Visit note: solvent supply and waste lines, analytical laboratory

The customer feeds chromatographs and titrators from glass laboratory bottles. They need a GL 45 screw cap with three GL 14 threaded necks, for a suction line, a return line and a vent or probe. Today every bottle change winds up the tubing.

**Must fit**
- GL 45 bottles to DIN 168-1: neck thread 44.7 x 4 mm, mouth bore 30 mm, rim about 41 mm outside, 24 mm clear from rim to shoulder.
- Their GL 14 fittings to DIN 168-1 (neck thread 13.8 x 2.5 mm). The nuts are up to 19 mm across, go on at about 0.5 N m, and must turn side by side.
- Whatever those fittings take: soft tubes and rigid probes up to 8.5 mm.

**Must do**
- Move from bottle to bottle with the lines connected and untwisted, and let the user aim the lines.
- Have no loose pieces to drop during a change.
- Let only one inert material touch the contents: solvents, concentrated acids, bleach.
- Hold full vacuum and 1 bar overpressure.
- Seal by hand at 2 N m or less, and survive a heavy-handed 2.5 N m.
- Survive steam at 121 °C with the cap slack, and still work straight from the autoclave. Survive dry heat at 200 °C.

**Limits**
- 60 mm across, because bottles stand in close trays.
- 55 mm high overall, for the shelf above.
- 60 g, because small bottles tip.

Volume is 3,000 a year. A version with narrower bores may follow for the same bottles.

Our shop does machining, printing, sheet work, moulding and assembly. The usual suppliers cover castings, springs, rubber parts, glass, fasteners and coatings.

The designer's answer:

## What the bottle and the hand impose

The seal lies on the glass rim, between 30 and 41 mm across. I put its contact line at 38.5 mm. Pressure then acts on π/4 × 38.5² = 1,164 mm², so 1 bar lifts the inner part with 116 N. Full vacuum pulls it down with about as much.

I aim to seal at 1.5 N m, which I estimate gives 195 N of clamp load. At 2.5 N m that scales to 325 N. With pressure, the cap carries about 441 N. I use 450 N for the pieces.

## Keeping the lines still while the cap turns

Screwing down takes more than two turns. If the necks belong to the cap, the tubes take those turns too. So the necks stand on a body that turns inside a separate screw cap, as a pipe does in a union nut.

| Choice | Alternative | Why it loses | Chosen |
|---|---|---|---|
| Necks and cap | One piece | Winds up the tubes at each change | Body turning in a cap |
| Port circle | 21.5 mm, so a rigid 8.5 mm probe clears the glass | Centres 18.6 mm apart, so 19 mm nuts collide | Probe's neck 10 mm from the axis, the other two on a 23.5 mm circle; centres 19.3 mm apart |
| Port heights | One neck raised by its own 17 mm | 46.5 + 17 = 63.5 mm, over the 55 mm limit | All level |
| Cap opening | Plain round, 38 mm, to pass the necks | With the same lead-in, about 107 mm² bears on the flange: 4.2 MPa on a plastic that creeps | 34 mm with two notches; about 311 mm², 1.4 MPa |
| Holding the body in | Clip in a 1 mm groove | Only 0.75 mm lies between bore and boss surface; the groove breaks through | Bead cut on the boss |
| Bottle seal | Bare rubber ring | A second wetted material, swollen by some solvents | Rubber behind a thin lip of the body |

## One inert material, and a spring behind it

The body is PTFE. Stainless steel would weigh 10.6 cm³ × 7.9 = 84 g, over the limit for the whole product. PEEK does not stand concentrated sulphuric or nitric acid.

PTFE creeps, so a plain PTFE face would lose its load. An FKM O-ring, 36 x 2 mm, sits in a groove that opens outward, behind a lip 0.35 mm thick. A round land under the lip, 0.5 mm high, meets the glass directly below the cord's centre. The rubber is the spring and the lip is its jacket.

- **Squeeze:** the cap sinks 4 mm a turn, so 36° gives 0.4 mm, or 20% of the cord.
- **Stop:** at 0.5 mm, or 25%, the underside lands on the glass. A strong hand cannot crush the ring further.
- **Slit:** an 0.8 mm slit runs inward from the groove floor and lengthens the lip's free span to 2.45 mm. Its bending strain is about 1.5 × 0.35 × 0.4 / 2.45² = 3.5%. With no slit the span is 1 mm and the strain 21%.

## A swivel that cannot fall out

The 33.6 mm boss turns in the 34 mm opening. From 23 to 121 °C the boss grows about 0.43 mm and the opening 0.08 mm, so about 0.05 mm of play remains.

Between the notches, the 35 mm bead overlaps the opening by 0.5 mm a side. Side play is 0.2 mm, so about 0.3 mm still overlaps when the body sits off centre. The bead's 45° underside hangs in a matching seat and centres the body. There is 0.5 mm of end play. On the bottle, the cap takes this up and its ceiling presses on the flange, so the bead carries no seal load.

The two outer necks reach 18.65 mm from the axis, beyond the opening's 17 mm radius. The notches clear them by 0.7 mm during assembly. The probe's neck reaches 16.9 mm and passes inside the opening without a notch.

## Three necks in a 30 mm mouth

The 8.6 mm bores take 8.5 mm tubes. On a 23.5 mm circle, a rigid tube passes straight through the mouth up to 30 − 23.5 = 6.5 mm, with the body centred on the bottle. That is 2 mm short of the largest probe.

So one neck, for the probe, stands 10 mm from the axis. With 0.5 mm of side play in cap thread and swivel, 10 + 4.25 + 0.5 = 14.75 mm lies inside the mouth's 15 mm radius. The user knows this neck by its foot, which hardly overhangs the boss. The other two stay on the circle. There, a recess 25 mm across and 7 mm deep gives larger soft tubes room to bend inward; an 8.5 mm tube must move 1 mm.

Each neck has more than five full turns of thread. Its flat end, from 9.2 to 11.6 mm across, takes the fitting's seal.

## Making 3,000 a year

| Piece | Material | Process | What it asks of the shape |
|---|---|---|---|
| Cap | PPS with 40% glass | Injection moulding, thread core unscrewed | 1° draft on band, flutes and notches; round core apart from the thread |
| Body | PTFE | Turned from rod, then drilled, milled and thread-milled | Grooves open outward; 5.5 mm between necks for the thread cutter, which needs a trial |
| O-ring | FKM, 75 Shore A | Bought | Standard size; stretched 1.4% on its seat |

PPS stands steam, solvents and 200 °C. Polypropylene melts below that, and PBT degrades in repeated steam. Moulding forms 24 flutes and a coarse thread in one shot, and the same cap can serve a narrower-bored body.

PTFE does not flow in an injection mould. PFA does, but the groove, slit, bead and three threads would need side slides, with seams across the O-ring's groove. Cutting PTFE avoids both. The necks' feet are turned back to the boss diameter, so a lathe tool reaches the bead's upper side all round.

## Putting it together

1. Stretch the O-ring over the necks and the chamfered flange into its groove. Coming from above spares the lip.
2. Line the two outer necks up with the notches and pass them through the cap from below.
3. Chill the body, warm the cap, and press until the bead snaps through the funnel in the rim. I estimate that about 0.2 mm of overlap a side remains at that moment; this needs a test.
4. Check that the body turns freely, then test the seal on a reference neck.

## Check against the visit note

- **GL 45 bottle:** met. The skirt ends 18.9 mm below the glass rim when tight, 5.1 mm clear of the shoulder.
- **GL 14 fittings side by side:** to be tested, with only 0.3 mm between 19 mm nuts.
- **Nuts at 0.5 N m:** to be tested. The foot of each outer neck is only 0.75 mm thick on its outer side, where the shear is about 500 N mm / (2 × 90 mm² enclosed × 0.75 mm) = 3.7 MPa.
- **Tubes and probes to 8.5 mm:** met for one rigid probe, in the neck 10 mm from the axis, with 15 − 14.75 = 0.25 mm to spare in a 30 mm mouth; the narrowest mouths need a trial. Missed for rigid ones in the other two necks: over 6.5 mm they foul a 30 mm mouth even with the body centred, and over 5.5 mm once the 0.5 mm of side play is taken up; 8.5 mm needs 32 to 33 mm. Bending of large soft tubes is to be tested. This stays open: the customer must say whether one neck for large rigid probes is enough. If not, slimmer nuts must let the outer necks move inward.
- **Untwisted lines, free aim:** met with the cap slack. In the last 36° the cap may drag the body round unless a hand holds it; once tight, only friction holds the direction.
- **No loose pieces:** to be tested. The bead keeps the body in the cap, but its push-out force is not yet known.
- **One wetted material:** met, PTFE. The land seals at 38.5 mm; the O-ring lies behind the lip, and the cap outside the seal.
- **Vacuum and 1 bar:** to be tested. The estimated 195 N exceeds both pressure loads.
- **Seal at 2 N m or less:** to be tested; 1.5 N m expected.
- **Survive 2.5 N m:** to be tested; the stop limits squeeze to 25%.
- **121 °C steam:** to be tested, since the swivel keeps only about 0.05 mm of play.
- **200 °C dry heat:** the materials bear it; the whole is to be tested. Above about 135 °C the rim grips the boss until it cools. PTFE grows faster as it gets hotter, so at 200 °C the rim squeezes the boss by about 0.35 mm across; how much of that stays, and loosens the swivel, has to be measured.
- **Size:** met, 54 mm across (limit 60) and 46.5 mm high (limit 55) with the end play taken up.
- **Mass:** met, about 46 g against 60 g (13.8 cm³ × 1.65 + 10.6 cm³ × 2.16 + 0.7 g).
- **3,000 a year:** not shown, as nothing is costed. The unscrewing mould must be quoted and spread over the caps before release.

Two more points are unsettled. The lip keeps part of its bend, and only 0.1 mm of squeeze is left for retightening; the loss over repeated closings and steam cycles must be known before release. The O-ring cannot be changed by hand, because the body must be chilled and pressed out first; we have to ask the customer whether that will do.

design.py (build123d, millimetres) builds the pieces and their assembly, and ends with product, the parts list, where each made piece names the folder of its shop programs. Its other words: bodies: what moves as one, the first standing still; joins: how the copies of a body hold; joints: a tree, each at 0 in the pose drawn; order: each copy with the way it comes from, and how far; show: about six seconds of the product at work; yearly: how many are made in a year; spec: the ratings, loads, sizes and flows of such a product; turn: leaves its place by turning.

FILE: design.py
"""GL 45 distributor cap: a PTFE body with three GL 14 necks swivels in a fluted PPS screw cap."""
from math import cos, radians, sin, tan

from build123d import *


# Cap
CAP_H, DRAFT = 27.5, 1
BAND_D, BAND_H, BAND_ROUND = 54, 6, 0.4
GRIP_D, GRIP_ROUND = 52, 1                          # over the crests, where they stand on the band
FLUTES, FLUTE_R, FLUTE_DEPTH, SCOOP_ROUND = 24, 5.5, 1.2, 0.4
MARK_D, MARK_DEPTH, MARK_Z = 1.8, 0.2, 11           # left by the mould's side pin, which vents the weld line, and not by the gate
OPENING_D, NOTCH_PLAY = 34, 0.7                     # two notches let the outer necks through
RIM_T, RIM_SEAT = 3, 0.2                            # the rim bears on the flange, and its seat centres the hanging body
RIM_LEAD_W, RIM_LEAD_H = 0.6, 1.8                   # a funnel for the bead, wider than the bead at its mouth
GL45_D, GL45_PITCH, GL45_FROM, GL45_TO = 45.3, 4, 5, 20.5   # GL 45 cap thread, DIN 168-1, drawn plain
ENTRY_D, ENTRY_LEAD = 46.5, 0.6                     # plain mouth that finds the bottle's neck
SOCKET_D, SOCKET_ROUND = 42.6, 0.6                  # the thread's crest diameter, carried on round the flange

# Body
FLANGE_D, FLANGE_T, FLANGE_CHAMFER = 41.5, 5.5, 0.3
LIP_D, LIP_T = 41, 0.35                             # a jacket that keeps the O-ring dry; it is unloaded off the bottle
SLIT_D, SLIT_W, SLIT_ROUND = 33.6, 0.8, 0.2         # frees the lip inside the O-ring, so that it bends over a longer span
LAND_D, LAND_W = 38.5, 1.5                          # a round ridge right under the O-ring, which presses it on a GL 45 bottle's rim
LAND_H = 0.5                                        # 1.5 N m squeezes the O-ring 20%; at 25% the underside lands on the glass
RECESS_D, RECESS_H, RECESS_ROUND = 25, 7, 1         # room for plastic tubes over 6.35 to bend into a bottle's bore of 30
BOSS_D, END_PLAY = 33.6, 0.5                        # turns in the opening up to 121 C
BEAD_D, BEAD_H = 35, 1.5                            # overlaps the rim by 0.3 more than the side play; ramped both ways, to be pressed in and out chilled
NECKS = (11.75, 55.2), (11.75, -55.2), (-10, 0)     # distance from the axis, and angle; the last stands nearer, for a rigid probe
NECK_H, NECK_CHAMFER = 17, 1.1
FOOT_H = 0.8                                        # the necks' feet are turned back to the boss, then flare at 45 degrees
GL14_D, GL14_PITCH, GL14_DEPTH = 13.8, 2.5, 0.85    # GL 14 neck thread, DIN 168-1
CREST_R, CREST_LAND, ROOT_R, FLANK = 0.62, 0.04, 0.4, 30
THREAD_START, THREAD_TURNS = 1.5, 7                 # the groove starts this far above the boss: in the outer necks' turned feet, and bluntly in the probe's neck
BORE_D, BORE_LEAD, LEAD_ANGLE = 8.6, 0.5, 60        # on the thread's axis, for tubes to 8.5; in the outer necks, rigid ones over 6.35 need a mouth wider than 30

# O-ring of 75 Shore A behind the lip, in a groove as wide as its cord
RING_BORE, RING_CORD = 36, 2

CAP_TURN, BODY_TURN = 75.5, -97

CEILING = CAP_H - RIM_T
GROOVE_D, GROOVE_TOP = LAND_D - RING_CORD, LIP_T + RING_CORD
BEAD_Z = FLANGE_T + END_PLAY + RIM_T                # level with the cap's top
BEAD_W = (BEAD_D - BOSS_D) / 2
RAMP_Z = BEAD_Z - RIM_SEAT - (OPENING_D - BOSS_D) / 2   # where the bead's underside leaves the boss, at 45 degrees
BOSS_TOP = BEAD_Z + BEAD_H
BODY_H = BOSS_TOP + NECK_H
MOUTH_D = BORE_D + 2 * BORE_LEAD * tan(radians(LEAD_ANGLE / 2))
MOUTH_DEPTH = MOUTH_D / 2 / tan(radians(LEAD_ANGLE / 2))    # to the lead-in's apex
BODY_Z = CAP_H - BEAD_Z                             # off the bottle, the body hangs by its bead
RING_Z = BODY_Z + LIP_T + RING_CORD / 2
SLOPE = tan(radians(DRAFT))
UP = (Align.CENTER, Align.CENTER, Align.MIN)
NECK_SEATS = [Rot(0, 0, angle) * Pos(radius, 0, 0) for radius, angle in NECKS]


def neck_places(turn=0, out=0):
    return [((r + out) * cos(radians(turn + a)), (r + out) * sin(radians(turn + a))) for r, a in NECKS]


def make_scoop(radius, floor):
    """What one flute or notch takes from the cap: it widens with the draft, and is rounded at foot and top."""
    foot, top = (radius, floor), (radius + (CAP_H - floor) * SLOPE, CAP_H - SCOOP_ROUND)
    flare = (top[0] + SCOOP_ROUND, CAP_H + SCOOP_ROUND / 4)
    with BuildPart() as scoop:
        with BuildSketch(Plane.XZ) as half:
            with BuildLine():
                Polyline(flare, (0, flare[1]), (0, floor), foot, top)
                TangentArc(top, flare, tangent=Vector(top) - Vector(foot))
            make_face()
            fillet(half.vertices().sort_by_distance(foot)[0], SCOOP_ROUND)
        revolve(axis=Axis.Z)
    return scoop.part


def make_cap():
    band_top = (BAND_D / 2 - BAND_H * SLOPE, BAND_H)
    grip_top = (GRIP_D / 2 - (CAP_H - BAND_H) * SLOPE, CAP_H)
    socket_top = (SOCKET_D / 2, CEILING)
    opening, valley = OPENING_D / 2, GRIP_D / 2 - FLUTE_DEPTH
    flute, notch = make_scoop(FLUTE_R, BAND_H), make_scoop(GL14_D / 2 + NOTCH_PLAY, CEILING - 1)
    with BuildPart() as cap:
        with BuildSketch(Plane.XZ) as wall:
            Polygon((ENTRY_D / 2 + GL45_FROM * SLOPE, 0), (BAND_D / 2, 0), band_top, (GRIP_D / 2, BAND_H), grip_top,
                    (opening + RIM_SEAT, CAP_H), (opening, CAP_H - RIM_SEAT), (opening, CEILING + RIM_LEAD_H),
                    (opening + RIM_LEAD_W, CEILING), socket_top, (SOCKET_D / 2 + (CEILING - GL45_TO) * SLOPE, GL45_TO + ENTRY_LEAD),
                    (GL45_D / 2, GL45_TO), (GL45_D / 2, GL45_FROM), (ENTRY_D / 2, GL45_FROM - ENTRY_LEAD), align=None)
            fillet(wall.vertices().sort_by_distance(grip_top)[0], GRIP_ROUND)
            fillet(wall.vertices().sort_by_distance(socket_top)[0], SOCKET_ROUND)
        revolve(axis=Axis.Z)
        with PolarLocations(valley + FLUTE_R, FLUTES):
            add(flute, mode=Mode.SUBTRACT)
        fillet(cap.edges().filter_by(GeomType.CIRCLE).sort_by(SortBy.RADIUS)[-2:], BAND_ROUND)
        with Locations(*NECK_SEATS[:2]):    # the probe's neck passes inside the opening
            add(notch, mode=Mode.SUBTRACT)
        mark_floor = valley - (MARK_Z - BAND_H) * SLOPE - MARK_DEPTH
        with BuildSketch(Plane.YZ.offset(-mark_floor)):
            with Locations((0, MARK_Z)):
                Circle(MARK_D / 2)
        extrude(amount=-FLUTE_DEPTH, mode=Mode.SUBTRACT)
    return cap.part


def thread_groove():
    """Half the GL 14 groove as (radius, height): end of the flat root, both ends of the flank, edge of the crest."""
    a = radians(FLANK)
    crest = (GL14_D / 2, (GL14_PITCH - CREST_LAND) / 2)
    high = (crest[0] - CREST_R * (1 - sin(a)), crest[1] - CREST_R * cos(a))
    r = crest[0] - GL14_DEPTH + ROOT_R * (1 - sin(a))
    low = (r, high[1] - (high[0] - r) * tan(a))
    return (crest[0] - GL14_DEPTH, low[1] - ROOT_R * cos(a)), low, high, crest


def make_thread_turn():
    """One turn of the GL 14 groove, right-handed, from the +x side."""
    root, low, high, crest = thread_groove()
    edge, clear = (crest[0] + 0.02, crest[1]), crest[0] + 1
    helix = Helix(GL14_PITCH, GL14_PITCH, GL14_D / 2)
    with BuildPart() as groove:
        with BuildSketch(Plane.XZ):
            with BuildLine():
                Line(root, (root[0], -root[1]))
                for side in (1, -1):
                    a, b, c, d = ((r, side * z) for r, z in (root, low, high, edge))
                    TangentArc(a, b, tangent=(0, side))
                    Line(b, c)
                    TangentArc(c, d, tangent=Vector(c) - Vector(b))
                Polyline(edge, (clear, edge[1]), (clear, -edge[1]), (edge[0], -edge[1]))
            make_face()
        sweep(path=helix, is_frenet=True)
    return groove.part


def make_body():
    groove = make_thread_turn()
    flange, boss, land, recess = FLANGE_D / 2, BOSS_D / 2, LAND_D / 2, RECESS_D / 2
    land_in, land_out, crown = (land - LAND_W / 2, 0), (land + LAND_W / 2, 0), (BEAD_D / 2, BOSS_TOP - BEAD_W)
    with BuildPart() as body:
        with BuildSketch(Plane.XY.offset(BOSS_TOP)):
            with Locations(*NECK_SEATS):
                Circle(GL14_D / 2)
        extrude(amount=NECK_H)
        chamfer(body.edges().group_by(Axis.Z)[-1], NECK_CHAMFER)
        for turn in range(THREAD_TURNS):
            with Locations((0, 0, BOSS_TOP + THREAD_START + turn * GL14_PITCH)), Locations(*NECK_SEATS):
                add(groove, mode=Mode.SUBTRACT)
        with BuildSketch(Plane.XZ):     # the necks' feet
            Polygon((boss, BOSS_TOP - 1), (flange, BOSS_TOP - 1), (flange, BOSS_TOP + FOOT_H + flange - boss),
                    (boss, BOSS_TOP + FOOT_H), align=None)
        revolve(axis=Axis.Z, mode=Mode.SUBTRACT)
        with BuildSketch(Plane.XZ) as disc:     # recess, land, lip, slit, ring groove, flange, boss and bead
            with BuildLine():
                Polyline((boss, BOSS_TOP), (0, BOSS_TOP), (0, RECESS_H), (recess, RECESS_H), (recess, 0), land_in)
                ThreePointArc(land_in, (land, -LAND_H), land_out)
                Polyline(land_out, (LIP_D / 2, 0), (LIP_D / 2, LIP_T), (SLIT_D / 2, LIP_T), (SLIT_D / 2, LIP_T + SLIT_W),
                         (GROOVE_D / 2, LIP_T + SLIT_W), (GROOVE_D / 2, GROOVE_TOP), (flange, GROOVE_TOP), (flange, FLANGE_T),
                         (boss, FLANGE_T), (boss, RAMP_Z), (BEAD_D / 2, RAMP_Z + BEAD_W), crown)
                TangentArc(crown, (boss, BOSS_TOP), tangent=(0, 1))
            make_face()
            fillet(disc.vertices().sort_by_distance((recess, RECESS_H))[0], RECESS_ROUND)
            fillet(disc.vertices().sort_by_distance((SLIT_D / 2, LIP_T))[:2], SLIT_ROUND)
            chamfer(disc.vertices().group_by(Axis.X)[-1], FLANGE_CHAMFER)
        revolve(axis=Axis.Z)
        with Locations((0, 0, BODY_H)), Locations(*NECK_SEATS):
            Hole(BORE_D / 2)
            Cone(0, MOUTH_D / 2, MOUTH_DEPTH, align=(Align.CENTER, Align.CENTER, Align.MAX), mode=Mode.SUBTRACT)
    return body.part


def make_o_ring():
    with BuildPart() as ring:
        Torus((RING_BORE + RING_CORD) / 2, RING_CORD / 2)
    return ring.part


if __name__ == "__main__":
    assembly = Compound(children=[
        Rot(0, 0, CAP_TURN) * make_cap(),  # Cap-1
        Pos(0, 0, BODY_Z) * Rot(0, 0, BODY_TURN) * make_body(),  # Body-1
        Pos(0, 0, RING_Z) * make_o_ring(),  # O-ring-1
    ])

GRIP_AT = [GRIP_D / 2 - FLUTE_DEPTH, 0, (BAND_H + CAP_H) / 2]
NECK_AT = [*neck_places(BODY_TURN, GL14_D / 2)[0], BODY_Z + BOSS_TOP + NECK_H / 2]

product = {
    "name": "GL 45 distributor cap with three GL 14 necks",
    "yearly": 3000,
    "pieces": {
        "Cap": {"folder": "cap", "material": "PPS-GF40", "finish": "#25272b plastic",
                "threads": [{"male": False, "d": GL45_D, "pitch": GL45_PITCH, "from": [0, 0, GL45_FROM], "to": [0, 0, GL45_TO]}]},
        "Body": {"folder": "body", "material": "PTFE", "finish": "white plastic",
                 "threads": [{"male": True, "d": GL14_D, "pitch": GL14_PITCH, "from": [x, y, BODY_H], "to": [x, y, BOSS_TOP + THREAD_START]} for x, y in neck_places()]},
        "O-ring": {"bought": f"ORING {RING_BORE}x{RING_CORD}", "material": "rubber FKM", "finish": "black rubber"},
    },
    "bodies": {"cap": ["Cap-1"], "body": ["Body-1", "O-ring-1"]},
    "joins": [["Body-1", "Cap-1", "snap"]],     # the bead keeps the body captive, and leaves it free to turn
    # The end play runs from the bead on the cap's top to the flange under the cap's rim.
    "joints": [{"name": "swivel", "type": "turn-slide", "on": "cap", "moves": "body", "at": [0, 0, CAP_H], "axis": [0, 0, 1],
                "range": {"slide": [0, END_PLAY], "turn": [0, 360]}}],     # it turns without end
    "order": [
        {"group": "insert", "steps": [{"put": ["Body-1"]}, {"put": ["O-ring-1"], "from": [0, 0, 1], "travel": 30}]},   # stretched over the flange, to spare the lip
        {"put": ["Cap-1"]},
        {"put": ["@insert"], "from": [0, 0, -1], "travel": 50,      # with the necks in line with the notches
         "turn": {"at": [0, 0, CAP_H], "axis": [0, 0, 1], "angle": (CAP_TURN - BODY_TURN) % 360}},
    ],
    "show": [{"move": {"swivel.turn": 360}, "seconds": 4}, {"move": {"swivel.turn": 0}, "seconds": 2}],
    "spec": {
        "size": [54, 54, 46], "range_c": [-20, 200], "bar": 1,
        "mates": [["Cap-1", "GL45 cap"], ["Body-1", "GL14 neck"]],
        "wetted": ["Body-1"], "meets": ["water", "ethanol", "solvents", "acid", "bleach", "autoclave"],
        "flows": [{"of": "solvent", "bar": 1, "in": [x, y, BODY_Z + 1], "out": [x, y, BODY_Z + BODY_H - 1], "bore": 8.5}
                  for x, y in neck_places(BODY_TURN)],
        "loads": [{"on": "Body-1", "newtons": 115, "way": [0, 0, 1], "at": [0, 0, BODY_Z + RECESS_H]}],    # 1 bar inside the land
        "acts": [
            # In the first two acts one hand holds the body, and the other grips the tube or the nut, which are sold apart
            {"act": "push a tube through a neck", "mate": "tube of 0.8 to 8.5", "grip": "Body-1", "at": NECK_AT, "hold": "Body-1", "from": 0, "to": 250,
             "by": ["the tube rubbing in the bore"], "curve": [[0, 0], [BODY_H, 1], [250, 1]], "source": "estimate"},
            {"act": "fitting nut", "mate": "GL14 cap", "grip": "Body-1", "at": NECK_AT, "hold": "Body-1", "from": 0, "to": 1260,
             "by": ["thread friction", "the fitting's rings on the neck's end"], "curve": [[0, 5], [1080, 15], [1170, 150], [1260, 500]], "source": "estimate"},
            {"act": "lift", "mate": "bench", "grip": "Cap-1", "at": GRIP_AT, "from": 0, "to": 100, "by": ["weight"],
             "curve": [[0, 0.5], [100, 0.5]], "source": "worked"},
            # Only the body's weight rubs until the cap is screwed down; under the tight cap, turning the body would take about 600 N mm
            {"act": "aim the necks in the slack cap", "joint": "swivel.turn", "from": 0, "to": 120, "grip": "Body-1", "at": NECK_AT, "hold": "Cap-1",
             "by": [["Body-1", "Cap-1"]], "curve": [[0, 1], [120, 1]], "source": "worked"},
            {"act": "screw cap on", "mate": "GL45 bottle", "grip": "Cap-1", "at": GRIP_AT, "hold": "GL45 bottle", "from": 0, "to": 900,
             "by": [["O-ring-1", "Body-1"], ["Cap-1", "Body-1"], "thread friction on the glass"],
             "curve": [[0, 20], [864, 30], [882, 550], [900, 1500]], "source": "worked"},
            {"act": "screw cap off", "mate": "GL45 bottle", "grip": "Cap-1", "at": GRIP_AT, "hold": "GL45 bottle", "from": 900, "to": 0,
             "by": [["O-ring-1", "Body-1"], ["Cap-1", "Body-1"], "thread friction on the glass"],
             "curve": [[900, 900], [882, 330], [864, 30], [0, 20]], "source": "worked"},
        ],
    },
}
